**Rotating pipette carousel stand: product brief**

**Who and why**
- Laboratory staff share pipettes at crowded benches. They want a turning stand that brings any pipette to one hand and shows at a glance whose place is whose.

**What it holds**
- Eight single-channel hand pipettes, upright, up to 2.5 N each.
- Usual pipettes: neck up to 24 mm wide, finger hook at least 32 mm across.
- Wide pipettes: neck up to 29 mm, hook at least 40 mm. Users convert any place by hand.
- Barrels are up to 28 mm across and must not swing. Pipettes reach up to 320 mm below the hook and hang clear of the bench.

**Size and mass**
- Height up to 450 mm; turning circle up to 270 mm; bench footprint up to 175 mm across.
- Up to 1.3 kg empty.

**Use**
- Turns with less than 1 N at the edge. Stays put on a bench 1° out of level with four pipettes on one side.
- Stands on a 9° slope with four neighbouring places loaded.
- Carried fully loaded with one hand; withstands a 60 N pull.
- A hand pressing down on any pipette place with 15 N neither tips the empty stand nor breaks it.

**Cleaning and environment**
- 5 to 40 °C indoors. Wiped with soapy water and 70% ethanol; no autoclave, no acetone.
- Whatever holds the pipettes comes off for washing without tools, with no more than 25 N.
- Spills running down the stand must not reach the turning parts.

**Business**
- 10,000 a year.
- Works cost below 15 euros, tooling apart.

The designer's answer:

**Where the weight hangs**

The awkward case is four pipettes side by side. I centre the round end of each slot on a radius of 86.5 mm, so four 2.5 N pipettes pull to one side with 2.5 × 86.5 × 2.61 = 565 N mm. That moment sets the base and the drag.

A pipette reaching 320 mm below its hook must clear the bench, so the hooks rest about 366 mm up, which leaves some 45 mm under the longest tip. With a carrying loop above them, the stand is 408 mm high.

A hook alone lets a pipette swing. I therefore use two tiers: an upper petal carries the hook, and a lower petal roughly 100 mm beneath it steadies the barrel in a 32 mm notch.

**Keeping a tall stand upright**

The base is 158 mm across and I take the tipping edge along the middle of its feet, 71 mm from the axis. The stand weighs 11.3 N and the four pipettes 10 N, so the common centre moves 565 / 21.3 = 27 mm sideways and leaves about 45 mm to the edge. I estimate that centre at 245 mm high, which gives atan(45/245), or about 10°.

Without ballast the same sum gives about 7°. Widening an unballasted base to the full 175 mm still falls short of 9° and takes more bench. One 3 mm steel disc of 114 mm gives just under 9°, so I use two, 472 g together. A single 6 mm disc would weigh the same but need twice the blanking force. Stamped discs also suit the cost aim.

**Where it turns**

A turntable under the base would put the moving seam at bench level, where spills collect, and would turn the ballast too. I put the seam at a 22 mm waist, 136 mm up. The base has a 3 mm upstand inside the column's skirt, so liquid running down the outside passes the seam and misses the bearing. Liquid that enters the crown and collects on the column's floor leaves by a 3 mm drain. What creeps down the spindle itself would still reach the upper bearing and leave only its seals to keep it out. The brief wants the turning parts kept clear of spills, so a rubber ring gripping the spindle closes the top of the column's boss, at the cost of one more bought piece. It is a 9.5 × 2 O-ring, stretched 5% on the 10 mm spindle, and it rests on the boss in a circle of about 12 mm, outside the bore's 10.9 mm mouth.

A stainless spindle turns in two sealed bearings of 8 mm bore. The upper is a 688, whose 16 mm outside leaves room for a wall in the waist; a 22 mm bearing would fill it. The lower is a 608, where the stem is wider. Their centres are 53 mm apart, so the pipettes' 565 N mm loads each with only 11 N, and a hand's 15 N on a petal's corner with 15 × 119 / 53 = 34 N.

Bearings alone would let the head drift. On a 1° bench the four pipettes turn it with 565 × sin 1° = 10 N mm. A greased 8 × 2 O-ring sits under the upper bearing, squeezed 12% between a 7.98 mm journal and an 11.5 mm gland. I expect about 30 N mm of drag, or 30 / 115 = 0.26 N at the edge.

**Lifting without trusting a press fit**

The column's forked boss sits on a 3 × 16 spring pin through the spindle. The weight goes through that pin to the spindle's shoulder, then to the upper bearing and the stem. When the stand is lifted, the spindle slides up 0.5 mm until its washer and lock nut meet the lower bearing, which lifts the base by a ledge.

The handle could clamp the plastic stack, but ABS under steady load creeps and the clamp would slacken. Instead, a brass M6 bush in the handle tightens on a shoulder of the spindle, metal on metal. By hand, 700 N mm gives 700 / (0.2 × 6), about 600 N. The skirt stays 0.5 mm above the holders. At 40 °C the column grows about 0.25 mm more than the spindle, so the gap stays open.

**Eight places that come off**

A tier moulded in one piece would have one colour and about 30,000 mm² of projected area. Separate petals need a far smaller press, can each have their own tint, and wash one by one. One tool a tier serves all eight places, which is where the cost aim decides the layout. The upper petals come in eight tints and the lower ones are frosted clear.

Each petal is 3.2 mm thick and swells toward its root. A T-key drops into a slot of the column's crown and hooks behind two fingers. The slot's floor stops the lower key, and the lower key stops the upper one. The hanging load helps to seat the key: 2.5 N on a 70 mm arm pulls about 20 N on hooks 8.5 mm high.

An empty holder must also stay put. A slit 5.2 mm high through the key's neck, with a relief behind it, leaves a spring leaf. Its beads and the root's pad stand 0.15 mm closer than the finger is thick. The fingers taper 0.7° on each face, so the grip is gone after 0.15 / 0.024 = 6 mm of lift. I estimate 15 N to seat a holder and 12 N to free it. With the handle on, its skirt caps the keys and rings the fingertips so that they cannot spread.

The bare upper slot is 33 mm wide, for the wide pipettes, and a 32 mm hook would fall through it. A U-shaped insert narrows it to 27 mm. It slides in radially and clicks on two 0.6 mm bumps. Its top flattens to a saddle and rises to a horn, so that a hook does not slide off.

**Making it**

At 10,000 stands a year, and 80,000 of each holder and insert, the plastic pieces are injection moulded in ABS, transparent for the holders and inserts. That fixes their shapes:
- The base is cored from below to walls of about 2.5 mm, with crush ribs in the bearing seats.
- The column's slots open along the draw of its long core.
- The keys' slits lie along the draw. Their small beads strip off the steel.
- The insert needs two slides for its groove.
- The handle parts through the middle of its loop, with a side core for the skirt.

The spindle is turned from 10 mm bar, and the feet are die-cut from adhesive EPDM strip. Bearings, O-rings, pin, washer, nut, screws and bush are stock items.

**Putting it together**

The O-ring goes into its gland and both bearings are pressed in. The spindle, with its pin driven, drops in from above; held by the pin, it takes washer and nut from below. The column is pushed down over the pin, and a tube pushes the spindle's O-ring down onto the column's boss. Ballast, cover, four screws and eight feet follow from below. The lower holders go in, then the upper ones with their inserts, and the handle screws on last.

**Check against the brief**

- Height 408 mm of the 450 allowed, turning circle 238 mm of 270 over the petals' corners, base 158 mm of 175: met.
- Mass about 1.15 kg, limit 1.3 kg: met.
- Necks of 24 and 29 mm and barrels of 28 mm fit the openings of 27, 33 and 32 mm: met. The lower notch is open outward and slim barrels have more room in it, so swing is to be tested; if they do swing, the lower holder needs a narrower notch or a retaining lip. Hooks follow no standard, so their fit is to be tried on real pipettes.
- Tips clear of the bench: met, by about 45 mm.
- 9° slope: about 10° by estimate. The widest barrels hang farther out, at about 95 mm, which costs half a degree. To be tested.
- Under 1 N to turn, and no drift at 1°: 0.26 N once moving and about 0.45 N to start, and three times the drifting moment, all resting on the estimated drag. To be tested, at 5 and 40 °C too, since grease and rubber change with temperature.
- One-handed carrying and 60 N pull, about twice the loaded stand's 31 N: 60 / 16.6 = 3.6 MPa in each of the spindle's 4.6 mm reliefs, on top of 36 MPa from the handle's clamp in the upper one. Stainless 303 yields only at about 190 MPa or more, so the spindle holds. The plastic loop is to be tested.
- 15 N on a place: the empty stand tips at about 11.3 × 71 / 43 = 19 N at mid-petal and 17 N at a corner, so it stays upright: met. The petal's root sees about 25 MPa, and ABS yields at about 40. That the key holds isn't shown: the slit leaves only 3.3 mm of its neck, whose stress must be worked out; the corners of the key's neck are to be tested.
- Removal under 25 N: to be tested.
- Washing without tools: met; handle, holders and inserts come off by hand.
- Spills: the upstand, the drain and the ring on the spindle turn them away from the bearings; to be tested.
- Cleaning agents: ABS takes soapy water and wiping with ethanol, but the stressed key leaves need a soak test.
- Cost: not costed. One holder tool a tier, stock bearings and stamped ballast serve it, but the 15 euros stay open until every piece and the assembly are priced, which must come before tools are ordered.

Three weak spots remain. The key's grip depends on 0.15 mm, so an error of 0.05 mm changes it by at least a third; the tool must start loose and be cut to the measured force. The leaf also relaxes with time. The handle caps the keys, so a holder can't come out, but how much grip remains is open: it must be measured on aged holders, and the leaf thickened if they work loose. And the cover's screw heads clear the bench by only 0.1 mm, so a rough bench may touch them, and sooner once the rubber has settled; the feet must become thicker or the heads flatter before release.

design.py (build123d, millimetres) builds the pieces and their assembly, and ends with product, the parts list, where each made piece names the folder of its shop programs. Its other words: bodies: what moves as one, the first standing still; joins: how the copies of a body hold; joints: a tree, each at 0 in the pose drawn; after: joints that move first; holds_by: the pair that keeps a setting, or hand, or load; loose: taken away before the rest moves; flexible: thin and springy; stops: copies that meet at the end of a range; order: each copy with the way it comes from, and how far; show: about six seconds of the product at work; comes_out: pulls right out; carries: the load of its use; yearly: how many are made in a year; spec: the ratings, loads, sizes and flows of such a product; tolerances: datums, sizes and fits that matter, by piece.

FILE: design.py
"""Carousel stand for eight pipettes: two tiers of holders on a column that turns in a weighted base."""

from math import cos, radians, sin, tan

from build123d import *


HEIGHT, HEAD_D, BASE_D = 408, 229, 158
STATIONS = 8
PITCH = 360 / STATIONS
HEAD_TURN = 8
WALL, RIB, DRAFT = 2.5, 1.5, 0.7
PLAY = 0.1  # a side, between mouldings

# Base
BASE_Z, RIM_TOP, RIM_LEAN, RIM_EDGE = 3, 15, 2.5, 2.5
WAIST_R, WAIST_Z, SEAM = 11, 136, 0.5
FLARE = [(56, 17.5), (40, 20.5), (27, 26.5), (19.5, 39), (15, 64), (12.5, 93)]  # radius, height
NOTCH_R, NOTCH_AT, NOTCH_SPREAD, NOTCH_MOUTH_R, TOP_SLOPE = 7.5, 68.5, 10, 4, 7
NOTCH_BEVEL = [(-0.5, 10.5), (0.8, 13), (4, 15.5), (9, 18)]  # widening, height
FLARE_INSIDE = [(56, 15), (39, 18), (25, 25), (17, 38.5), (13, 60)]
UPSTAND_R, UPSTAND_H, UPSTAND_GAP = 9.4, 3, 0.4  # stands inside the column's skirt and keeps spills off the bearing
BOSS_D, BOSS_SHORT, PILOT_D, PILOT_TOP, SCREW_AT, SCREW_L, SCREWS = 6.5, 0.3, 2.4, 17, 45, 13, 4
RIB_FROM, RIB_TO = 26, 60
FOOT_L, FOOT_W, FOOT_H, FOOT_AT, FOOT_SINK = 34, 6, 3, 71.5, 0.5
COVER_D, COVER_NOTCH_R, COVER_PLAY, COVER_HOLE, GATE_FLAT = 154, 9.2, 0.25, 3.5, 0.6
COVER_Z = FOOT_H - FOOT_SINK
BALLAST_D, BALLAST_T, BALLASTS, BOSS_HOLE = 114, 3, 2, 7.5
BALLAST_Z = COVER_Z + WALL
BALLAST_TOP = BALLAST_Z + BALLASTS * BALLAST_T

# Sealed bearings 688 and 608 (bore, outside, inner ring, width) and the spindle
TOP_BEARING, LOW_BEARING = (8, 16, 10.6, 5), (8, 22, 12.5, 7)
TOP_BEARING_Z, LOW_BEARING_Z, LEDGE = 129, 75, 1.2
SEAT_TIGHT, SEAT_RIBS, SEAT_RIB_W, SEAT_RIB_H = 0.2, 6, 0.8, 0.3
RING_D, RING_CORD, GLAND_D, GLAND_H, GLAND_WALL, GLAND_HOLE = 8, 2, 11.5, 2.6, 1.4, 8.8  # a greased O-ring, squeezed 12%, drags on the spindle
GLAND_TOP = TOP_BEARING_Z - 0.5
GLAND_Z = GLAND_TOP - GLAND_H
BAR_D, JOURNAL_D, THREAD_D, THREAD_PITCH, THREAD_L = 10, 7.98, 6, 1, 12
RELIEF_D, RELIEF_W, END_BREAK, END_PLAY = 4.6, 2, 0.7, 0.5
PIN_D, PIN_L, PIN_WALL, PIN_SLIT, PIN_Z = 3, 16, 0.6, 0.36, 142.5  # ISO 8752 cross pin, which carries and drives the column
WASHER_T, WASHER_LAND = 1.6, 1
NUT_SEAT_Z = LOW_BEARING_Z - END_PLAY
SHOULDER_Z = TOP_BEARING_Z + TOP_BEARING[3]
HANDLE_SEAT_Z = 341.5  # the handle's bush tightens on this shoulder, metal on metal
SPINDLE_Z, SPINDLE_TOP = NUT_SEAT_Z - THREAD_L, HANDLE_SEAT_Z + THREAD_L

# Column, and the keys that hang in its crown
HUB_Z, KEY_H = 319.5, 8.5  # where the two tiers meet
CAP_GAP = 0.5  # between keys and handle, in which the column grows when warm
CROWN_Z, HANDLE_Z = HUB_Z - KEY_H, HUB_Z + KEY_H + CAP_GAP
COLUMN_Z = WAIST_Z + SEAM
COLUMN_CONE = (13.6, 80)  # radius and height at which its curve runs into a cone
CROWN_R, CROWN_BORE_R, FINGER_EDGE, FINGERTIP_R, FINGERTIP_H, TIP_RIB_R, LEAD_IN = 18.6, 15.2, 0.8, 17.1, 4, 0.8, 0.6
HUB_BOSS_D, HUB_BOSS_TOP, HUB_RIBS, HUB_TIGHT = 13.8, 156, 3, 0.06
SEAL_D = 9.5  # an O-ring that grips the spindle and closes the boss's top
FORK_Z, FORK_SPREAD = WAIST_Z + UPSTAND_H + 1, 4  # the boss's lower end is forked over the cross pin
FLOOR_Z, DRAIN_D = PIN_Z + PIN_D / 2 + 0.5 + WALL, 3  # the column's floor, and its drain at the back
KEY_W = 6
HOOK_BACK, HOOK_SPAN = 11.2, 43  # from the axis, and degrees over both hooks
KEY_PLAY, HOOK_RELIEF, BEAD_TOP = 0.05, 0.2, 1
KEY_GRIP, PAD_GRIP = 0.15, 0.05  # beads and pad stand so much closer than a finger is thick
SLIT_H, KEY_SLITS = 5.2, [(16.6, 1, DRAFT), (12.3, 1.8, 5)]  # place, radius and draft of the slits before and behind the key's spring leaf

# Holders: each bend of the petal's centre line is a radius and the slope that it ends at
PETAL_T, PETAL_EDGE, PETAL_CORNER, PETAL_GAP, ROOT_DROP, TIP_SLOPE = 3.2, 1, 9, 0.4, 1.5, 11
ROOT_R = CROWN_R + PLAY + PETAL_T / 2
UPPER_BENDS, UPPER_TIP, UPPER_SLOT_R, UPPER_SLOT_AT = [(27, 40), (108, TIP_SLOPE)], 114, 16.5, 86.5
LOWER_BENDS, LOWER_TIP, LOWER_SLOT_R, LOWER_SLOT_AT = [(35, 36), (130, 14)], 111.5, 15.5, 96
LOWER_GAP, LOWER_DRAFT = 0.2, 0.5  # the gap between lower petals opens from the root by their edges' draft
UPPER_INSIDE, LOWER_INSIDE = [(200, 88), (16, 40), (118, TIP_SLOPE)], [(400, 89), (23, 38), (134, 14)]  # the inner face thickens the root
MOUTH_R = 7
PETAL_H = 70  # more than a petal rises

# Insert
INSERT_R, INSERT_TOP_R, INSERT_LIP_R, INSERT_MOUTH_R = 13.5, 22, 20, 5
FLANGE_T, LIP_T, INSERT_EDGE, GROOVE_PLAY, INSERT_FOOT = 1.4, 1.7, 0.7, 0.2, 35
INSERT_BENDS = [UPPER_BENDS[0], (108, 21), (165, 17), (105, 5), (45, 22), (70, TIP_SLOPE)]  # its top flattens to a saddle, and rises to a horn that keeps a hook from sliding off
BELLY_BENDS = [UPPER_BENDS[0], (108, 4), (70, 19), (60, TIP_SLOPE)]  # its underside swells below the saddle
FLOOR_BENDS = [UPPER_BENDS[0], (103, 27), (125, TIP_SLOPE)]  # the groove's floor
DETENT_AT, DETENT_R, DETENT_H = 100, 3, 0.6

# Handle, from its lower edge
HANDLE_R, HANDLE_DOME, HANDLE_H = 19.2, 54, HEIGHT - HANDLE_Z
SKIRT_LEAD, SKIRT_LEAD_H, SKIRT_PLAY = 0.4, 3, 0.2  # the skirt goes in between the holders' roots and rings the fingertips
EYE_Z, EYE_W, EYE_H, EYE_CORNER, EYE_FLARE, EYE_EDGE = 31.5, 24, 42, 4, 3, 1.5
LEG_CORE = [(14.9, 27.5, 2.6, 10), (14.4, 50.5, 1.2, 7)]  # place, height, thickness, width
BUSH_D, BUSH_L, BUSH_HOLE, BUSH_PROUD, BUSH_BOSS_D, BUSH_WELL_D = 8.1, 12.7, 8, 0.2, 15, 7  # for a stock M6 heat-set insert
BUSH_Z = HANDLE_SEAT_Z - HANDLE_Z

UP = (Align.CENTER, Align.CENTER, Align.MIN)
DOWN = (Align.CENTER, Align.CENTER, Align.MAX)


def lean(height):
    """What the draft comes to over a height."""
    return height * tan(radians(DRAFT))


def heading(slope):
    return Vector(cos(radians(slope)), sin(radians(slope)))


def notch_plan(r, mouth_at=None):
    """A tip notch of the base: it spreads toward the rim, and turns outward at its mouth."""
    with BuildSketch() as plan:
        with BuildLine():
            end = CenterArc((NOTCH_AT, 0), r, 90 + NOTCH_SPREAD, 180 - 2 * NOTCH_SPREAD)
            side = [end @ 0, end @ 0 + heading(NOTCH_SPREAD) * ((mouth_at or BASE_D / 2 + WALL) - (end @ 0).X)]
            if mouth_at:
                side.append(side[-1] + heading(55) * 12)
            Polyline(*side, *[(p.X, -p.Y) for p in reversed(side)])
        make_face()
        if mouth_at:
            fillet(plan.vertices().group_by(Axis.X)[-2], NOTCH_MOUTH_R)
    return plan.sketch


def notch_cutter(wall):
    """The notch with its soft bevels, or the same grown by a wall."""
    r, mouth_at = NOTCH_R + wall, BASE_D / 2 - 3 - wall / 2
    with BuildPart() as cutter:
        loft([notch_plan(r - 0.1, mouth_at), Pos(Z=18) * notch_plan(r + 0.4, mouth_at - 4)])
        loft([Location((NOTCH_AT, 0, z - wall / 2), (0, TOP_SLOPE, 0)) * Pos(-NOTCH_AT, 0) * notch_plan(r + grow) for grow, z in NOTCH_BEVEL])
    return cutter.part


def ribbed_seat(d, depth, tight=SEAT_TIGHT, ribs=SEAT_RIBS):
    """A drafted pocket whose straight crush ribs grip a bearing or the spindle"""
    r = (d - tight) / 2
    with BuildPart() as seat:
        Cone(r + SEAT_RIB_H, r + SEAT_RIB_H + lean(depth), depth, align=UP)
        with BuildSketch():
            with PolarLocations(r, ribs):
                Rectangle(2, SEAT_RIB_W)
            Circle(r, mode=Mode.SUBTRACT)
        extrude(amount=depth - 1, mode=Mode.SUBTRACT)
    return seat.part


def cover_plan(grow):
    """The cover's outline, or that of its rebate"""
    with BuildSketch() as plan:
        Circle(COVER_D / 2 + grow)
        with PolarLocations(0, STATIONS, PITCH / 2):
            add(notch_plan(COVER_NOTCH_R - grow, COVER_D / 2 - 3 + grow / 2), mode=Mode.SUBTRACT)
    return plan.sketch


def base_room():
    """What is cored out of the base from below."""
    rim_r, seat_top = BASE_D / 2 - WALL, LOW_BEARING_Z + LOW_BEARING[3]
    seat_r, cup_r, cup_z, ceiling = LOW_BEARING[1] / 2, GLAND_D / 2 + GLAND_WALL, GLAND_Z - GLAND_WALL, TOP_BEARING_Z - WALL
    corner = (rim_r - RIM_LEAN + 0.5, RIM_TOP - WALL + 0.3)
    with BuildPart() as room:
        with BuildSketch(Plane.XZ):
            with BuildLine():
                Polyline((seat_r + 0.5, LOW_BEARING_Z), (seat_r - LEDGE, LOW_BEARING_Z), (seat_r - LEDGE, seat_top),
                         (WAIST_R - WALL, ceiling), (cup_r, ceiling), (cup_r - 0.1, cup_z), (0, cup_z),
                         (0, BASE_Z), (rim_r, BASE_Z), corner)
                Spline(corner, *FLARE_INSIDE, (seat_r + 0.5, LOW_BEARING_Z))
            make_face()
        revolve(axis=Axis.Z)
        add(Location((0, 0, seat_top), (180, 0, 0)) * ribbed_seat(LOW_BEARING[1], LOW_BEARING[3]))
        with PolarLocations(0, STATIONS, PITCH / 2):
            add(notch_cutter(WALL), mode=Mode.SUBTRACT)
        with PolarLocations(SCREW_AT, SCREWS), Locations((0, 0, BALLAST_Z + BOSS_SHORT)):  # screw bosses, which locate the ballast
            Cone(BOSS_D / 2, BOSS_D / 2 + 0.6, 25, align=UP, mode=Mode.SUBTRACT)
        with BuildSketch(Plane.XY.offset(BALLAST_TOP)):  # ribs that bear on the ballast
            with PolarLocations(RIB_FROM, STATIONS):
                Rectangle(RIB_TO - RIB_FROM, RIB - 0.2, align=(Align.MIN, Align.CENTER))
        extrude(amount=20, taper=-DRAFT, mode=Mode.SUBTRACT)
    return room.part


def make_base():
    rim_r, top, pilot_z = BASE_D / 2, WAIST_Z + UPSTAND_H, BALLAST_Z + BOSS_SHORT
    with BuildPart() as base:
        with BuildSketch(Plane.XZ) as profile:
            with BuildLine():
                Polyline((WAIST_R, WAIST_Z), (UPSTAND_R, WAIST_Z), (UPSTAND_R - lean(UPSTAND_H), top), (0, top), (0, BASE_Z), (rim_r, BASE_Z), (rim_r - RIM_LEAN, RIM_TOP))
                Spline((rim_r - RIM_LEAN, RIM_TOP), *FLARE, (WAIST_R, WAIST_Z), tangents=[heading(180 - TOP_SLOPE), heading(91)])
            make_face()
            fillet(profile.vertices().sort_by(Axis.X)[-2], RIM_EDGE)
        revolve(axis=Axis.Z)
        with PolarLocations(0, STATIONS, PITCH / 2):
            add(notch_cutter(0), mode=Mode.SUBTRACT)
        add(base_room(), mode=Mode.SUBTRACT)
        extrude(Pos(Z=COVER_Z) * cover_plan(COVER_PLAY), amount=WALL, taper=DRAFT, mode=Mode.SUBTRACT)
        add(Pos(Z=TOP_BEARING_Z) * ribbed_seat(TOP_BEARING[1], top - TOP_BEARING_Z), mode=Mode.SUBTRACT)
        with Locations((0, 0, SHOULDER_Z)):  # above the bearing the ribs run out
            Cone(TOP_BEARING[1] / 2 - SEAT_TIGHT, UPSTAND_R - 1, top - SHOULDER_Z, align=UP, mode=Mode.SUBTRACT)
        with Locations((0, 0, TOP_BEARING_Z)):  # the bearing's ledge, and under it the drag ring's gland
            Hole(TOP_BEARING[1] / 2 - LEDGE, TOP_BEARING_Z - GLAND_TOP)
            CounterBoreHole(GLAND_HOLE / 2, GLAND_D / 2, TOP_BEARING_Z - GLAND_Z)
        with PolarLocations(SCREW_AT, SCREWS), Locations((0, 0, pilot_z)):
            Cone(PILOT_D / 2, PILOT_D / 2 - 0.1, PILOT_TOP - pilot_z, align=UP, mode=Mode.SUBTRACT)
    return base.part


def make_cover():
    """Lies in the base's rebate and carries the feet"""
    with BuildPart() as cover:
        extrude(Location((0, 0, WALL), (180, 0, 0)) * cover_plan(0), amount=WALL, taper=DRAFT)
        split(bisect_by=Plane.YZ.offset(COVER_D / 2 - GATE_FLAT), keep=Keep.BOTTOM)  # keeps the gate's scar off the rebate
        with BuildSketch(), PolarLocations(FOOT_AT, STATIONS):
            SlotOverall(FOOT_L + 0.5, FOOT_W + 0.5, rotation=90)
        extrude(amount=FOOT_SINK, taper=DRAFT, mode=Mode.SUBTRACT)
        with PolarLocations(SCREW_AT, SCREWS):
            Cone(COVER_HOLE / 2 + lean(WALL), COVER_HOLE / 2, WALL, align=UP, mode=Mode.SUBTRACT)
    return cover.part


def make_foot():
    """A self-adhesive strip along a lobe's edge"""
    with BuildPart() as foot:
        with BuildSketch():
            SlotOverall(FOOT_L, FOOT_W, rotation=90)
        extrude(amount=FOOT_H)
    return foot.part


def make_ballast():
    """One of the steel discs that weight the base"""
    with BuildPart() as ballast:
        with BuildSketch():
            Circle(BALLAST_D / 2)
            with PolarLocations(SCREW_AT, SCREWS):
                Circle(BOSS_HOLE / 2, mode=Mode.SUBTRACT)
        extrude(amount=BALLAST_T)
    return ballast.part


def thread_outline(length):
    """An ISO metric M6 end with its relief"""
    thread, relief = THREAD_D / 2, RELIEF_D / 2
    return [(0, 0), (thread - END_BREAK, 0), (thread, END_BREAK), (thread, length - RELIEF_W), (relief, length - RELIEF_W), (relief, length)]


def make_spindle():
    """A land centres the washer, and the journal slides into both 8 mm bearings"""
    bar, journal, land = BAR_D / 2, JOURNAL_D / 2, THREAD_L - WASHER_LAND
    length, seat, shoulder = (z - SPINDLE_Z for z in (SPINDLE_TOP, HANDLE_SEAT_Z, SHOULDER_Z))
    with BuildPart() as spindle:
        with BuildSketch(Plane.XZ):
            Polygon(*thread_outline(land), (THREAD_D / 2, land), (THREAD_D / 2, THREAD_L), (journal - 0.3, THREAD_L), (journal, THREAD_L + 1), (journal, shoulder), (bar, shoulder),
                    (bar, seat - END_BREAK), (bar - END_BREAK, seat), *[(r, length - z) for r, z in reversed(thread_outline(THREAD_L))], align=None)
        revolve(axis=Axis.Z)
        with Locations(Location((0, 0, PIN_Z - SPINDLE_Z), (90, 0, 0))):
            Hole(PIN_D / 2)
    return spindle.part


def finger_plan(height, wider=0, deeper=0):
    """A finger of the crown at a height over the slots' floor, or the room for it in a key"""
    side = KEY_W / 2 + KEY_PLAY + lean(height) - wider
    apex = Vector(side / tan(radians(PITCH / 2)), side)
    with BuildSketch() as plan:
        Polygon(apex, apex + heading(0) * CROWN_R, apex + heading(PITCH) * CROWN_R, align=None)
        Circle(CROWN_R - lean(height), mode=Mode.INTERSECT)
        Circle(CROWN_BORE_R + lean(height) - deeper, mode=Mode.SUBTRACT)
        fillet(plan.vertices().sort_by_distance((0, 0, 0))[:2], FINGER_EDGE - lean(height))
    return plan.sketch


def fork_slot():
    """The cross pin's bed in the column's boss"""
    with BuildPart() as slot:
        with BuildSketch(Plane.XZ):
            with BuildLine():
                bed = CenterArc((0, PIN_Z - COLUMN_Z), PIN_D / 2, FORK_SPREAD, 180 - 2 * FORK_SPREAD)
                Polyline(bed @ 1, bed @ 1 + heading(270 - FORK_SPREAD) * PIN_D, bed @ 0 + heading(270 + FORK_SPREAD) * PIN_D, bed @ 0)
            make_face()
        extrude(amount=PIN_L / 2 + 0.5, both=True)
    return slot.part


def drain(length):
    """The hole that leads from beside the column's boss out through its wall"""
    with BuildPart() as hole:
        with Locations(Location((-HUB_BOSS_D / 2 - 0.5, 0, FLOOR_Z - COLUMN_Z + DRAIN_D / 2 - 0.4), (0, -90, 0))):
            Cone(DRAIN_D / 2, DRAIN_D / 2 + 4 * lean(length), length, align=UP)
    return hole.part


def make_column():
    """Widens from the waist to the crown, whose fingertips go into the handle's skirt."""
    fork, floor, boss, crown, skirt = (z - COLUMN_Z for z in (FORK_Z, FLOOR_Z, HUB_BOSS_TOP, CROWN_Z, HANDLE_Z))
    tip, foot_r, skirt_r, boss_r = skirt + FINGERTIP_H, WAIST_R - WALL + 0.2, UPSTAND_R + UPSTAND_GAP, HUB_BOSS_D / 2
    tip_r, tip_bore = FINGERTIP_R - lean(FINGERTIP_H), CROWN_BORE_R + lean(tip - crown)
    with BuildPart() as column:
        with BuildSketch(Plane.XZ):
            with BuildLine():
                for start, end in (((WAIST_R, 0), COLUMN_CONE), ((foot_r, floor), Vector(COLUMN_CONE) - (WALL, 0))):
                    foot = Line(start, Vector(start) + heading(89) * (boss - start[1]))
                    TangentArc(foot @ 1, end, tangent=heading(89))
                Polyline(COLUMN_CONE, (CROWN_R, crown), (CROWN_BORE_R, crown), Vector(COLUMN_CONE) - (WALL, 0))
                Polyline((foot_r, floor), (boss_r, floor), (boss_r - 0.15, boss), (0, boss), (0, fork), (PIN_L / 2 - 0.1, fork), (PIN_L / 2, floor - WALL),
                         (skirt_r - 0.1, floor - WALL), (skirt_r, 0), (WAIST_R, 0))
            make_face()
        revolve(axis=Axis.Z)
        with Locations((0, 0, fork)):
            add(ribbed_seat(BAR_D, boss - fork, HUB_TIGHT, HUB_RIBS), mode=Mode.SUBTRACT)
            Cone(BAR_D / 2 + LEAD_IN, BAR_D / 2 - LEAD_IN, 3 * LEAD_IN, align=UP, mode=Mode.SUBTRACT)
        add(fork_slot(), mode=Mode.SUBTRACT)
        add(drain(2 * WALL), mode=Mode.SUBTRACT)
        with BuildSketch(Plane.XY.offset(crown)), PolarLocations(0, STATIONS):
            add(finger_plan(0))
        extrude(amount=tip - crown, taper=DRAFT)
        with BuildSketch(Plane.XZ):  # a sloping shoulder and chamfers lead the keys in
            Polygon((CROWN_R, skirt - 2), (CROWN_R, tip), (tip_r - 0.4, tip), (tip_r, tip - LEAD_IN), (FINGERTIP_R, skirt - CAP_GAP), align=None)
            Polygon((tip_bore - LEAD_IN, tip - 2 * LEAD_IN), (tip_bore + LEAD_IN, tip), (tip_bore - LEAD_IN, tip), align=None)
        revolve(axis=Axis.Z, mode=Mode.SUBTRACT)
        with BuildSketch(Plane.XY.offset(tip - 2)), PolarLocations(CROWN_R - 1, STATIONS):  # the slots' mouths flare
            Rectangle(8, KEY_W)
        extrude(amount=2, taper=-25, mode=Mode.SUBTRACT)
        with PolarLocations(FINGERTIP_R + SKIRT_PLAY - TIP_RIB_R, STATIONS, PITCH / 2), Locations((0, 0, skirt - 1)):  # each fingertip leans on the skirt by a rib
            Cone(TIP_RIB_R - lean(1), TIP_RIB_R - lean(FINGERTIP_H + 1), FINGERTIP_H, align=UP)
    return column.part


def petal_line(bends, offset):
    """A line in the petal's section, offset from its middle toward the face that looks at the axis."""
    at, slope = Vector(ROOT_R - offset, -ROOT_DROP), 90
    with BuildLine() as line:
        for radius, end_slope in bends:
            at = JernArc(at, heading(slope), radius + (offset if end_slope < slope else -offset), end_slope - slope) @ 1
            slope = end_slope
        Line(at, at + heading(slope) * 70)
    return line.wire()


def petal_section(bends, inner, outer, inner_bends=None):
    """What lies between two such lines."""
    a, b = petal_line(inner_bends or bends, inner), petal_line(bends, outer)
    with BuildSketch(Plane.XZ) as section:
        with BuildLine():
            add([a, b])
            Line(a @ 0, b @ 0)
            Line(a @ 1, b @ 1)
        make_face()
    return section.sketch


def petal_band(*lines):
    with BuildPart() as band:
        revolve(Rot(Z=-PITCH) * petal_section(*lines), Axis.Z, 2 * PITCH)
    return band.part


def u_plan(r, at, tip):
    """A slot with a round end, open toward the tip."""
    with BuildSketch() as plan:
        SlotCenterPoint((tip, 0), (at, 0), 2 * r)
    return plan.sketch


def petal_plan(tip, slot_r, slot_at, mouth_r=MOUTH_R, gap=PETAL_GAP):
    """One station's wedge, with its slot."""
    apex = gap / 2 / sin(radians(PITCH / 2))
    half = (tip - apex) * tan(radians(PITCH / 2))
    with BuildSketch() as plan:
        Polygon((apex, 0), (tip, -half), (tip, half), align=None)
        fillet(plan.vertices().group_by(Axis.X)[-1], PETAL_CORNER)
        add(u_plan(slot_r, slot_at, tip), mode=Mode.SUBTRACT)
        fillet(plan.vertices().group_by(Axis.X)[-1].sort_by(Axis.Y)[1:3], mouth_r)
    return plan.sketch


def key_slit(x, r, draft):
    """A round-ended slit that rises across a key from its foot"""
    with BuildSketch(Plane.XZ) as section:
        with BuildLine():
            end = CenterArc((x, SLIT_H - r), r, draft, 180 - 2 * draft)
            Polyline(end @ 1, end @ 1 + heading(270 - draft) * SLIT_H, end @ 0 + heading(270 + draft) * SLIT_H, end @ 0)
        make_face()
    return section.sketch


def key(foot):
    """A T that wedges down over two fingers, with their taper, until its foot is at that height over the slot's floor.
    The lower part of its head is a spring leaf, whose two beads pinch the fingers against the pad; so seated, the top of its hooks bears without play"""
    rows = [(0, KEY_PLAY + LEAD_IN, HOOK_RELIEF), (LEAD_IN, KEY_PLAY, -KEY_GRIP), (BEAD_TOP, KEY_PLAY, -KEY_GRIP),
            (KEY_H / 2, KEY_PLAY, KEY_PLAY), (KEY_H, KEY_PLAY, 0)]  # height, play beside and behind the finger
    with BuildPart() as part:
        with BuildSketch(Plane((0, 0, KEY_H), x_dir=(1, 0, 0), z_dir=(0, 0, -1))):
            Polygon((0, 0), heading(-HOOK_SPAN / 2) * 30, heading(HOOK_SPAN / 2) * 30, align=None)
            Circle(ROOT_R + 0.5, mode=Mode.INTERSECT)
            split(bisect_by=Plane.YZ.offset(HOOK_BACK))
        extrude(amount=KEY_H, taper=DRAFT)
        for turn in (0, -PITCH):
            loft([Location((-PAD_GRIP, 0, z), (0, 0, turn)) * finger_plan(foot + z, *play) for z, *play in rows], ruled=True, mode=Mode.SUBTRACT)
        for slit in KEY_SLITS:
            revolve(Rot(Z=-PITCH) * key_slit(*slit), Axis.Z, 2 * PITCH, mode=Mode.SUBTRACT)
    return part.part


def holder(bends, inside, plan, root_key, draft=0):
    """A petal that rises from z = 0, with the key that hangs it in the crown."""
    with BuildPart() as part:
        extrude(plan, amount=PETAL_H, taper=draft)
        add(petal_band(bends, PETAL_T / 2, -PETAL_T / 2, inside), mode=Mode.INTERSECT)
        fillet(rims(part.part, 1) + rims(part.part, -1), PETAL_EDGE)
        add(root_key)
    return part.part


def rims(solid, side):
    """The edges in which the curved top (1) or underside (-1) ends, without those at the root."""
    edges = [e for f in solid.faces() if f.geom_type != GeomType.PLANE and side * f.normal_at().Z > 0.1 for e in f.edges()]
    return [e for e in edges if edges.count(e) == 1 and e.center().Z > 0.01]


def detents(r, reach):
    """The insert's two bumps, or their recesses in the slot"""
    with BuildSketch() as plan:
        with Locations((DETENT_AT, reach - r), (DETENT_AT, r - reach)):
            Circle(r)
    return plan.sketch


def make_upper_holder():
    with BuildPart() as part:
        add(holder(UPPER_BENDS, UPPER_INSIDE, petal_plan(UPPER_TIP, UPPER_SLOT_R, UPPER_SLOT_AT), key(KEY_H)))
        extrude(detents(DETENT_R + PLAY, UPPER_SLOT_R + DETENT_H + PLAY), amount=PETAL_H, mode=Mode.SUBTRACT)
    return part.part


def make_lower_holder():
    """Lies key down here, and hangs the other way up."""
    return holder(LOWER_BENDS, LOWER_INSIDE, petal_plan(LOWER_TIP, LOWER_SLOT_R, LOWER_SLOT_AT, gap=LOWER_GAP), Location((0, 0, KEY_H), (180, 0, 0)) * key(0), LOWER_DRAFT)


def insert_plan(outer_r):
    tip = HEAD_D / 2
    with BuildSketch() as plan:
        add(u_plan(outer_r, UPPER_SLOT_AT, tip))
        add(u_plan(INSERT_R, UPPER_SLOT_AT, tip), mode=Mode.SUBTRACT)
        split(bisect_by=Plane.YZ.offset(tip), keep=Keep.BOTTOM)
        fillet(plan.vertices().group_by(Axis.X)[-1].sort_by(Axis.Y)[1:3], INSERT_MOUTH_R)
    return plan.sketch


def insert_layer(outer_r, band, rounded):
    """The top flange, or the web with the lower lip."""
    with BuildPart() as layer:
        extrude(Pos(Z=INSERT_FOOT) * insert_plan(outer_r), amount=25, taper=DRAFT)
        add(band, mode=Mode.INTERSECT)
        fillet(rims(layer.part, rounded), INSERT_EDGE)
    return layer.part


def insert_groove():
    """The petal's edge with its play, less the two bumps; the floor falls away to both sides for the slides."""
    floor = petal_section(FLOOR_BENDS, 1, -PETAL_T / 2)
    with BuildPart() as groove:
        for side in (1, -1):
            extrude(floor, amount=30, dir=(0, side, -lean(1)))
        add(petal_band(UPPER_BENDS, PETAL_T / 2 + GROOVE_PLAY, -0.8))
        with BuildSketch():
            add(petal_plan(UPPER_TIP + PLAY, UPPER_SLOT_R - PLAY, UPPER_SLOT_AT, MOUTH_R + PLAY))
            add(detents(DETENT_R, UPPER_SLOT_R + DETENT_H), mode=Mode.SUBTRACT)
        extrude(amount=PETAL_H, mode=Mode.INTERSECT)
    return groove.part


def make_insert():
    """Drawn in the upper holder's frame."""
    face = PETAL_T / 2 + GROOVE_PLAY
    with BuildPart() as insert:
        add(insert_layer(INSERT_TOP_R, petal_band(UPPER_BENDS, face + FLANGE_T, face, INSERT_BENDS), 1))
        add(insert_layer(INSERT_LIP_R, petal_band(BELLY_BENDS, face, -face - LIP_T, UPPER_BENDS), -1))
        add(insert_groove(), mode=Mode.SUBTRACT)
    return insert.part


def eye_plan(grow):
    """The handle's opening, as seen from the front."""
    half = EYE_W / 2 + grow
    with BuildSketch(Plane.XZ) as eye:
        with BuildLine():
            arch = EllipticalCenterArc((0, EYE_Z + EYE_CORNER), half, EYE_H - EYE_CORNER + grow, start_angle=0, arc_size=180)
            FilletPolyline(arch @ 1, (-half, EYE_Z - grow), (half, EYE_Z - grow), arch @ 0, radius=EYE_CORNER + grow - 0.5)
        make_face()
    return eye.sketch


def leg_core(side, x, z, thick, wide):
    with BuildSketch(Plane((side * x, 0, z))) as section:
        Ellipse(thick / 2, wide / 2)
    return section.sketch


def make_handle():
    dome_z, ceiling, room_r = HANDLE_H - HANDLE_DOME, EYE_Z - WALL - 0.5, FINGERTIP_R + SKIRT_PLAY
    with BuildPart() as handle:
        with BuildSketch(Plane.XZ):
            with BuildLine():
                dome = EllipticalCenterArc((0, dome_z), HANDLE_R, HANDLE_DOME, start_angle=0, arc_size=90)
                Polyline(dome @ 1, (0, 0), (HANDLE_R - SKIRT_LEAD, 0), (HANDLE_R, SKIRT_LEAD_H), dome @ 0)
            make_face()
        revolve(axis=Axis.Z)
        flare = HANDLE_R * tan(radians(EYE_FLARE))
        for side in (1, -1):
            loft([eye_plan(0), Pos(Y=side * (HANDLE_R + 1)) * eye_plan(flare)], mode=Mode.SUBTRACT)
        outside = handle.faces().sort_by(SortBy.AREA).filter_by(GeomType.REVOLUTION)[-1]
        fillet([e for e in outside.edges() if EYE_Z - 2 < e.center().Z and abs(e.center().Y) > 1], EYE_EDGE)
        with BuildPart(mode=Mode.SUBTRACT):  # room with the boss and its ribs
            Cone(room_r, room_r - lean(ceiling), ceiling, align=UP)
            Cone(room_r + SKIRT_LEAD, room_r - SKIRT_LEAD, 2 * SKIRT_LEAD, align=UP)
            with Locations((0, 0, BUSH_Z + BUSH_PROUD)):
                Cone(BUSH_BOSS_D / 2, BUSH_BOSS_D / 2 + lean(ceiling), ceiling, align=UP, mode=Mode.SUBTRACT)
            with BuildSketch(Plane.XY.offset(BUSH_Z + 2)):
                with PolarLocations(0, 2, 45, 180):
                    Rectangle(2 * HANDLE_R, RIB - 0.2)
            extrude(amount=ceiling, taper=-DRAFT, mode=Mode.SUBTRACT)
            with Locations((0, 0, BUSH_Z + BUSH_PROUD)):
                Cone(BUSH_HOLE / 2 + 0.4, BUSH_HOLE / 2 - 0.4, 0.8, align=UP)
            Cylinder(BUSH_HOLE / 2, BUSH_Z + BUSH_L + 1, align=UP)
            Cone(BUSH_WELL_D / 2 + lean(ceiling), BUSH_WELL_D / 2, ceiling, align=UP)
            for side in (1, -1):  # the loop's legs are cored
                loft([leg_core(side, *row) for row in LEG_CORE])
    return handle.part


def make_inner_ring(bore, outside, ring, width):
    with BuildPart() as part:
        Cylinder(ring / 2, width, align=UP)
        Hole(bore / 2)
    return part.part


def make_outer_ring(bore, outside, ring, width):
    """With the balls and seals."""
    with BuildPart() as part:
        Cylinder(outside / 2, width, align=UP)
        chamfer(part.edges().filter_by(GeomType.CIRCLE), 0.3)
        Hole(ring / 2 + 0.05)
    return part.part


def make_rubber_ring(inside):
    """An O-ring as bought, neither stretched nor squeezed."""
    with BuildPart() as ring:
        Torus((inside + RING_CORD) / 2, RING_CORD / 2)
    return ring.part


def make_cross_pin():
    with BuildPart() as pin:
        Cylinder(PIN_D / 2, PIN_L)
        chamfer(pin.edges().filter_by(GeomType.CIRCLE), PIN_WALL / 2)
        Hole(PIN_D / 2 - PIN_WALL)
        with Locations((0, -PIN_D / 2, 0)):
            Box(PIN_SLIT, PIN_D, PIN_L, mode=Mode.SUBTRACT)
    return pin.part


def make_washer():
    with BuildPart() as washer:
        Cylinder(6, WASHER_T, align=UP)
        Hole(3.2)
    return washer.part


def make_lock_nut():
    with BuildPart() as nut:
        with BuildSketch():
            RegularPolygon(5, 6, major_radius=False)
        extrude(amount=5.2)
        Cylinder(4.7, 7, align=UP)
        Hole(THREAD_D / 2)
    return nut.part


def make_bush():
    """Drawn at the root of its knurl, whose crests, 8.7 across, are melted into the boss"""
    with BuildPart() as bush:
        Cylinder(BUSH_D / 2, BUSH_L, align=DOWN)
        Hole(THREAD_D / 2)
    return bush.part


def make_screw():
    with BuildPart() as screw:
        Cylinder(2.75, 2.4, align=UP)
        fillet(screw.edges().group_by(Axis.Z)[-1], 1)
        Cylinder(1.45, SCREW_L, align=DOWN)
    return screw.part


COLOURS = {"Blue": "#2a35a8", "Orange": "#fb9a1c", "Yellow": "#f3e84e", "Green": "#b0e4b2", "Red": "#f8682c", "Purple": "#93309f", "Grey": "#6b6853", "Clear": "#f4f1ee"}
FRONT = HEAD_TURN - 90
station = [Location((0, 0, HUB_Z), (0, 0, FRONT + k * PITCH)) for k in range(STATIONS)]

if __name__ == "__main__":
    upper, lower, insert = make_upper_holder(), make_lower_holder(), make_insert()
    ballast, screw, foot = make_ballast(), make_screw(), make_foot()
    assembly = Compound(children=[
        Location((0, 0, 0), (0, 0, PITCH / 2)) * make_base(),  # Base-1
        *[Location((0, 0, BALLAST_Z + k * BALLAST_T), (0, 0, PITCH / 2)) * ballast for k in range(BALLASTS)],  # Ballast
        Location((0, 0, COVER_Z), (0, 0, PITCH / 2)) * make_cover(),  # Cover-1
        *[place * Location((0, 0, COVER_Z), (180, 0, 0)) * screw for place in PolarLocations(SCREW_AT, SCREWS, PITCH / 2)],  # Cover screw
        *[place * foot for place in PolarLocations(FOOT_AT, STATIONS, PITCH / 2)],  # Foot
        Location((0, 0, GLAND_Z + RING_CORD / 2)) * make_rubber_ring(RING_D),  # Drag ring-1
        Location((0, 0, TOP_BEARING_Z)) * make_outer_ring(*TOP_BEARING),  # Top bearing outer ring-1
        Location((0, 0, TOP_BEARING_Z)) * make_inner_ring(*TOP_BEARING),  # Top bearing inner ring-1
        Location((0, 0, LOW_BEARING_Z)) * make_outer_ring(*LOW_BEARING),  # Low bearing outer ring-1
        Location((0, 0, LOW_BEARING_Z)) * make_inner_ring(*LOW_BEARING),  # Low bearing inner ring-1
        Location((0, 0, SPINDLE_Z), (0, 0, FRONT)) * make_spindle(),  # Spindle-1
        Location((0, 0, NUT_SEAT_Z - WASHER_T)) * make_washer(),  # Washer-1
        Location((0, 0, NUT_SEAT_Z - WASHER_T), (180, 0, 0)) * make_lock_nut(),  # Lock nut-1
        Location((0, 0, PIN_Z), (0, 0, FRONT)) * Rot(X=90) * make_cross_pin(),  # Cross pin-1
        Location((0, 0, COLUMN_Z), (0, 0, FRONT)) * make_column(),  # Column-1
        Location((0, 0, HUB_BOSS_TOP + RING_CORD / 2)) * make_rubber_ring(SEAL_D),  # Seal ring-1
        *[place * Rot(X=180) * lower for place in station],  # Lower holder
        station[0] * upper,  # Blue holder-1
        station[1] * upper,  # Orange holder-1
        station[2] * upper,  # Yellow holder-1
        station[3] * upper,  # Green holder-1
        station[4] * upper,  # Red holder-1
        station[5] * upper,  # Purple holder-1
        station[6] * upper,  # Grey holder-1
        station[7] * upper,  # Clear holder-1
        station[0] * insert,  # Blue insert-1
        station[1] * insert,  # Orange insert-1
        station[2] * insert,  # Yellow insert-1
        station[3] * insert,  # Green insert-1
        station[4] * insert,  # Red insert-1
        station[5] * insert,  # Purple insert-1
        station[6] * insert,  # Grey insert-1
        station[7] * insert,  # Clear insert-1
        Location((0, 0, HANDLE_Z)) * make_handle(),  # Handle-1
        Location((0, 0, HANDLE_Z + BUSH_Z), (180, 0, 0)) * make_bush(),  # Threaded bush-1
    ])


def spot(x, y, z, k=0):
    """A point of station k in the product."""
    return [round(v, 3) for v in (station[k] * Pos(x, y, z)).position]


def outward(k):
    """The way in which the insert of station k leaves its holder."""
    way = heading(FRONT + k * PITCH)
    return [round(v, 4) for v in Vector(way.X, way.Y, 0.98 * tan(radians(TIP_SLOPE))).normalized()]


def copies(name, count):
    return [f"{name}-{k + 1}" for k in range(count)]


WHITE = {"material": "ABS", "finish": "#f1eff4 plastic"}
holders, inserts = ([f"{colour} {kind}-1" for colour in COLOURS] for kind in ("holder", "insert"))
lowers, feet, screws = copies("Lower holder", STATIONS), copies("Foot", STATIONS), copies("Cover screw", SCREWS)
above, below = [0, 0, 1], [0, 0, -1]
along_pin = [round(v, 4) for v in heading(HEAD_TURN)]
UNSCREW = 360 * THREAD_L / THREAD_PITCH
INSERT_TRAVEL, HOLDER_LIFT, STATION_LOAD = 50, 35, 2.5
INSERT_TIP, HANDLE_SIDE = spot(UPPER_TIP - 4, INSERT_R + 3, 52), [HANDLE_R - 1, 0, HANDLE_Z + EYE_Z + 10]
HOLDER_ROOT, KEY_TOP = spot(30, 0, 19), spot(CROWN_BORE_R, 0, KEY_H)
GRIP_TRAVEL = round(KEY_GRIP / (2 * lean(1)))  # the lift at which the fingers' taper frees the beads

product = {
    "name": "Rotating pipette carousel stand",
    "yearly": 10000,
    "pieces": {
        "Base": {"folder": "base", **WHITE},
        "Cover": {"folder": "cover", **WHITE},
        "Column": {"folder": "column", **WHITE},
        "Handle": {"folder": "handle", **WHITE},
        "Ballast": {"folder": "ballast", "material": "steel DC01", "finish": "zinc steel"},
        "Foot": {"folder": "foot", "material": "rubber EPDM", "finish": "black rubber"},
        "Spindle": {"folder": "spindle", "material": "stainless steel 303", "finish": "stainless steel"},
        # Holders and inserts are of transparent ABS (MABS)
        "Lower holder": {"folder": "lower_holder", "material": "ABS", "finish": "frosted clear plastic"},
        **{f"{name} {kind}": {"folder": folder, "material": "ABS", "finish": f"{tint} translucent plastic"}
           for name, tint in COLOURS.items() for kind, folder in (("holder", "upper_holder"), ("insert", "insert"))},
        "Top bearing outer ring": {"bought": "BEARING 688"},
        "Top bearing inner ring": {"bought": "BEARING 688"},
        "Low bearing outer ring": {"bought": "BEARING 608"},
        "Low bearing inner ring": {"bought": "BEARING 608"},
        "Drag ring": {"bought": "ORING 8x2"},
        "Seal ring": {"bought": "EPDM O-ring 9.5 x 2", "material": "rubber EPDM", "finish": "black rubber", "grams": 0.14, "flexible": True},
        "Washer": {"bought": "ISO7089 M6"},
        "Lock nut": {"bought": "ISO7040 M6"},
        "Cross pin": {"bought": "slotted spring pin ISO 8752 3 x 16, heavy duty, 6.32 kN", "material": "spring steel", "finish": "oiled spring steel", "grams": 0.528, "flexible": True},
        "Threaded bush": {"bought": "brass heat-set insert M6 x 12.7, for a hole of 8.0", "material": "brass C360", "finish": "brass", "grams": 3,
                          "threads": [{"male": False, "d": THREAD_D, "pitch": THREAD_PITCH, "from": [0, 0, 0], "to": [0, 0, -BUSH_L]}]},
        "Cover screw": {"bought": f"TAPPING 2.9x{SCREW_L}"},
    },
    "bodies": {
        "base": ["Base-1"],
        "head": ["Spindle-1", "Top bearing inner ring-1", "Low bearing inner ring-1", "Washer-1", "Lock nut-1", "Cross pin-1", "Column-1", "Seal ring-1", *lowers, *holders[1:], *inserts[1:]],
        "handle": ["Handle-1", "Threaded bush-1"],
        "holder": holders[:1],  # every holder and insert comes out as the blue ones do
        "insert": inserts[:1],
    },
    "joins": [
        ["Top bearing outer ring-1", "Base-1", "press"], ["Low bearing outer ring-1", "Base-1", "press"],
        ["Cross pin-1", "Spindle-1", "press"], ["Column-1", "Spindle-1", "press"],
        ["Seal ring-1", "Spindle-1", "press"],  # grips by its stretch
        ["Threaded bush-1", "Handle-1", "press"],  # heat-set
        *[[foot, "Cover-1", "glue"] for foot in feet],  # self-adhesive
        *[[insert, holder, "snap"] for insert, holder in zip(inserts, holders)],  # round detents, which a pull lets go
    ],
    "joints": [
        {"name": "carousel", "type": "hinge", "on": "base", "moves": "head", "at": [0, 0, WAIST_Z], "axis": above, "holds_by": ["Drag ring-1", "Spindle-1"]},
        {"name": "handle", "type": "screw", "on": "head", "moves": "handle", "at": [0, 0, HANDLE_Z], "axis": above, "pitch": THREAD_PITCH, "range": [0, UNSCREW], "comes_out": True},
        {"name": "holder", "type": "slide", "on": "head", "moves": "holder", "at": spot(CROWN_R, 0, 0), "axis": above, "range": [0, HOLDER_LIFT],
         "after": {"handle": UNSCREW}, "comes_out": True, "holds_by": "hand"},
        {"name": "insert", "type": "slide", "on": "holder", "moves": "insert", "at": spot(DETENT_AT, 0, 47), "axis": outward(0), "range": [0, INSERT_TRAVEL],
         "loose": True, "holds_by": [inserts[0], holders[0]]},  # guided by its groove, it pulls right out over its detents
    ],
    "stops": [{"joint": "handle", "at": 0, "between": ["Threaded bush-1", "Spindle-1"]}],
    "order": [
        {"put": ["Base-1"]},
        {"put": ["Drag ring-1"], "from": above, "travel": 15},
        {"put": ["Low bearing outer ring-1", "Low bearing inner ring-1"], "from": below, "travel": 90},
        {"put": ["Top bearing outer ring-1", "Top bearing inner ring-1"], "from": above, "travel": 15},
        {"group": "spindle", "steps": [{"put": ["Spindle-1"]}, {"put": ["Cross pin-1"], "from": along_pin, "travel": 20}]},
        {"put": ["@spindle"], "from": above, "travel": 80},
        {"put": ["Washer-1"], "from": below, "travel": 80},
        {"put": ["Lock nut-1"], "from": below, "travel": 80},  # the spindle is held by its cross pin
        {"put": ["Column-1"], "from": above, "travel": 220},
        {"put": ["Seal ring-1"], "from": above, "travel": 200},
        *[{"put": [disc], "from": below, "travel": 20} for disc in copies("Ballast", BALLASTS)[::-1]],
        {"put": ["Cover-1"], "from": below, "travel": 15},
        {"put": screws, "from": below, "travel": 25},
        {"put": feet, "from": below, "travel": 10},
        *[{"put": [lower], "from": above, "travel": 100} for lower in lowers],
        *[{"group": colour, "steps": [{"put": [holders[k]]}, {"put": [inserts[k]], "from": outward(k), "travel": 60}]} for k, colour in enumerate(COLOURS)],
        *[{"put": [f"@{colour}"], "from": above, "travel": 60} for colour in COLOURS],
        {"group": "handle", "steps": [{"put": ["Handle-1"]}, {"put": ["Threaded bush-1"], "from": below, "travel": 30}]},
        {"put": ["@handle"], "from": above, "travel": 50},
    ],
    "show": [{"move": {"carousel": 360}, "seconds": 4}, {"move": {"insert": INSERT_TRAVEL}, "seconds": 1}, {"move": {"insert": 0}, "seconds": 1}],
    "carries": [{"on": inserts, "newtons": STATION_LOAD * STATIONS}],
    "tolerances": {"Spindle": {"features": [{"at": [JOURNAL_D / 2, 0, SHOULDER_Z - SPINDLE_Z - 2], "size": [-0.01, 0.01]}]}},  # the journal
    "spec": {
        "size": [None, None, HEIGHT], "grams": 1150,
        "meets": ["water", "ethanol"], "range_c": [5, 40],
        "loads": [{"on": "Handle-1", "newtons": 60, "way": above, "at": [0, 0, HANDLE_Z + EYE_Z + EYE_H]}],
        "acts": [
            {"act": "turn to the next station", "joint": "carousel", "from": 0, "to": PITCH, "grip": holders[0], "at": spot(UPPER_TIP - 4, 32, 49), "hold": "Base-1",
             "by": [["Drag ring-1", "Spindle-1"], "grease"], "curve": [[0, 0], [2, 0.45], [10, 0.27], [PITCH, 0.27]], "source": "worked"},
            {"act": "hang a pipette", "mate": "pipette", "at": spot(UPPER_SLOT_AT, 0, 47), "hold": "Base-1",
             "by": ["weight of the pipette"], "curve": [[0, 1], [40, 1], [48, 0]], "source": "worked"},
            {"act": "take a pipette", "mate": "pipette", "at": spot(UPPER_SLOT_AT, 0, 47), "hold": "Base-1",
             "by": ["weight of the pipette"], "curve": [[0, 0], [2, 1], [48, 1]], "source": "worked"},
            {"act": "pull an insert out", "joint": "insert", "from": 0, "to": INSERT_TRAVEL, "grip": inserts[0], "at": INSERT_TIP, "hold": holders[0],
             "by": [[inserts[0], holders[0]]], "curve": [[0, 0], [1, 10], [2, 6], [7, 6], [10, 0.1], [INSERT_TRAVEL, 0.1]], "source": "worked"},
            {"act": "push an insert in", "joint": "insert", "from": INSERT_TRAVEL, "to": 0, "grip": inserts[0], "at": INSERT_TIP, "hold": holders[0],
             "by": [[inserts[0], holders[0]]], "curve": [[INSERT_TRAVEL, 0.1], [10, 0.1], [8, 8], [7, 6], [2, 6], [1, -2], [0, 6]], "source": "worked"},
            {"act": "lift", "mate": "bench", "grip": "Handle-1", "at": [0, 0, HEIGHT - 3], "by": ["weight"], "curve": [[0, 0], [1, 11], [100, 11]], "source": "worked"},
            {"act": "unscrew the handle", "joint": "handle", "from": 0, "to": UNSCREW, "grip": "Handle-1", "at": HANDLE_SIDE, "hold": "Column-1",
             "by": [["Threaded bush-1", "Spindle-1"]], "curve": [[0, 0], [2, 500], [8, 10], [UNSCREW, 10]], "source": "worked"},
            {"act": "lift a holder out", "joint": "holder", "from": 0, "to": HOLDER_LIFT, "grip": holders[0], "at": HOLDER_ROOT, "hold": "Column-1",
             "by": [[holders[0], "Column-1"]], "curve": [[0, 0], [0.2, 12], [GRIP_TRAVEL, 0.2], [HOLDER_LIFT, 0.2]], "source": "worked"},
            {"act": "press a holder in", "joint": "holder", "from": HOLDER_LIFT, "to": 0, "grip": holders[0], "at": KEY_TOP, "hold": "Column-1",
             "by": [[holders[0], "Column-1"]], "curve": [[HOLDER_LIFT, -0.2], [GRIP_TRAVEL, -0.2], [0, 15]], "source": "worked"},
            {"act": "tighten the handle", "joint": "handle", "from": UNSCREW, "to": 0, "grip": "Handle-1", "at": HANDLE_SIDE, "hold": "Column-1",
             "by": [["Threaded bush-1", "Spindle-1"]], "curve": [[UNSCREW, 10], [8, 10], [0, 700]], "source": "worked"},
        ],
    },
}
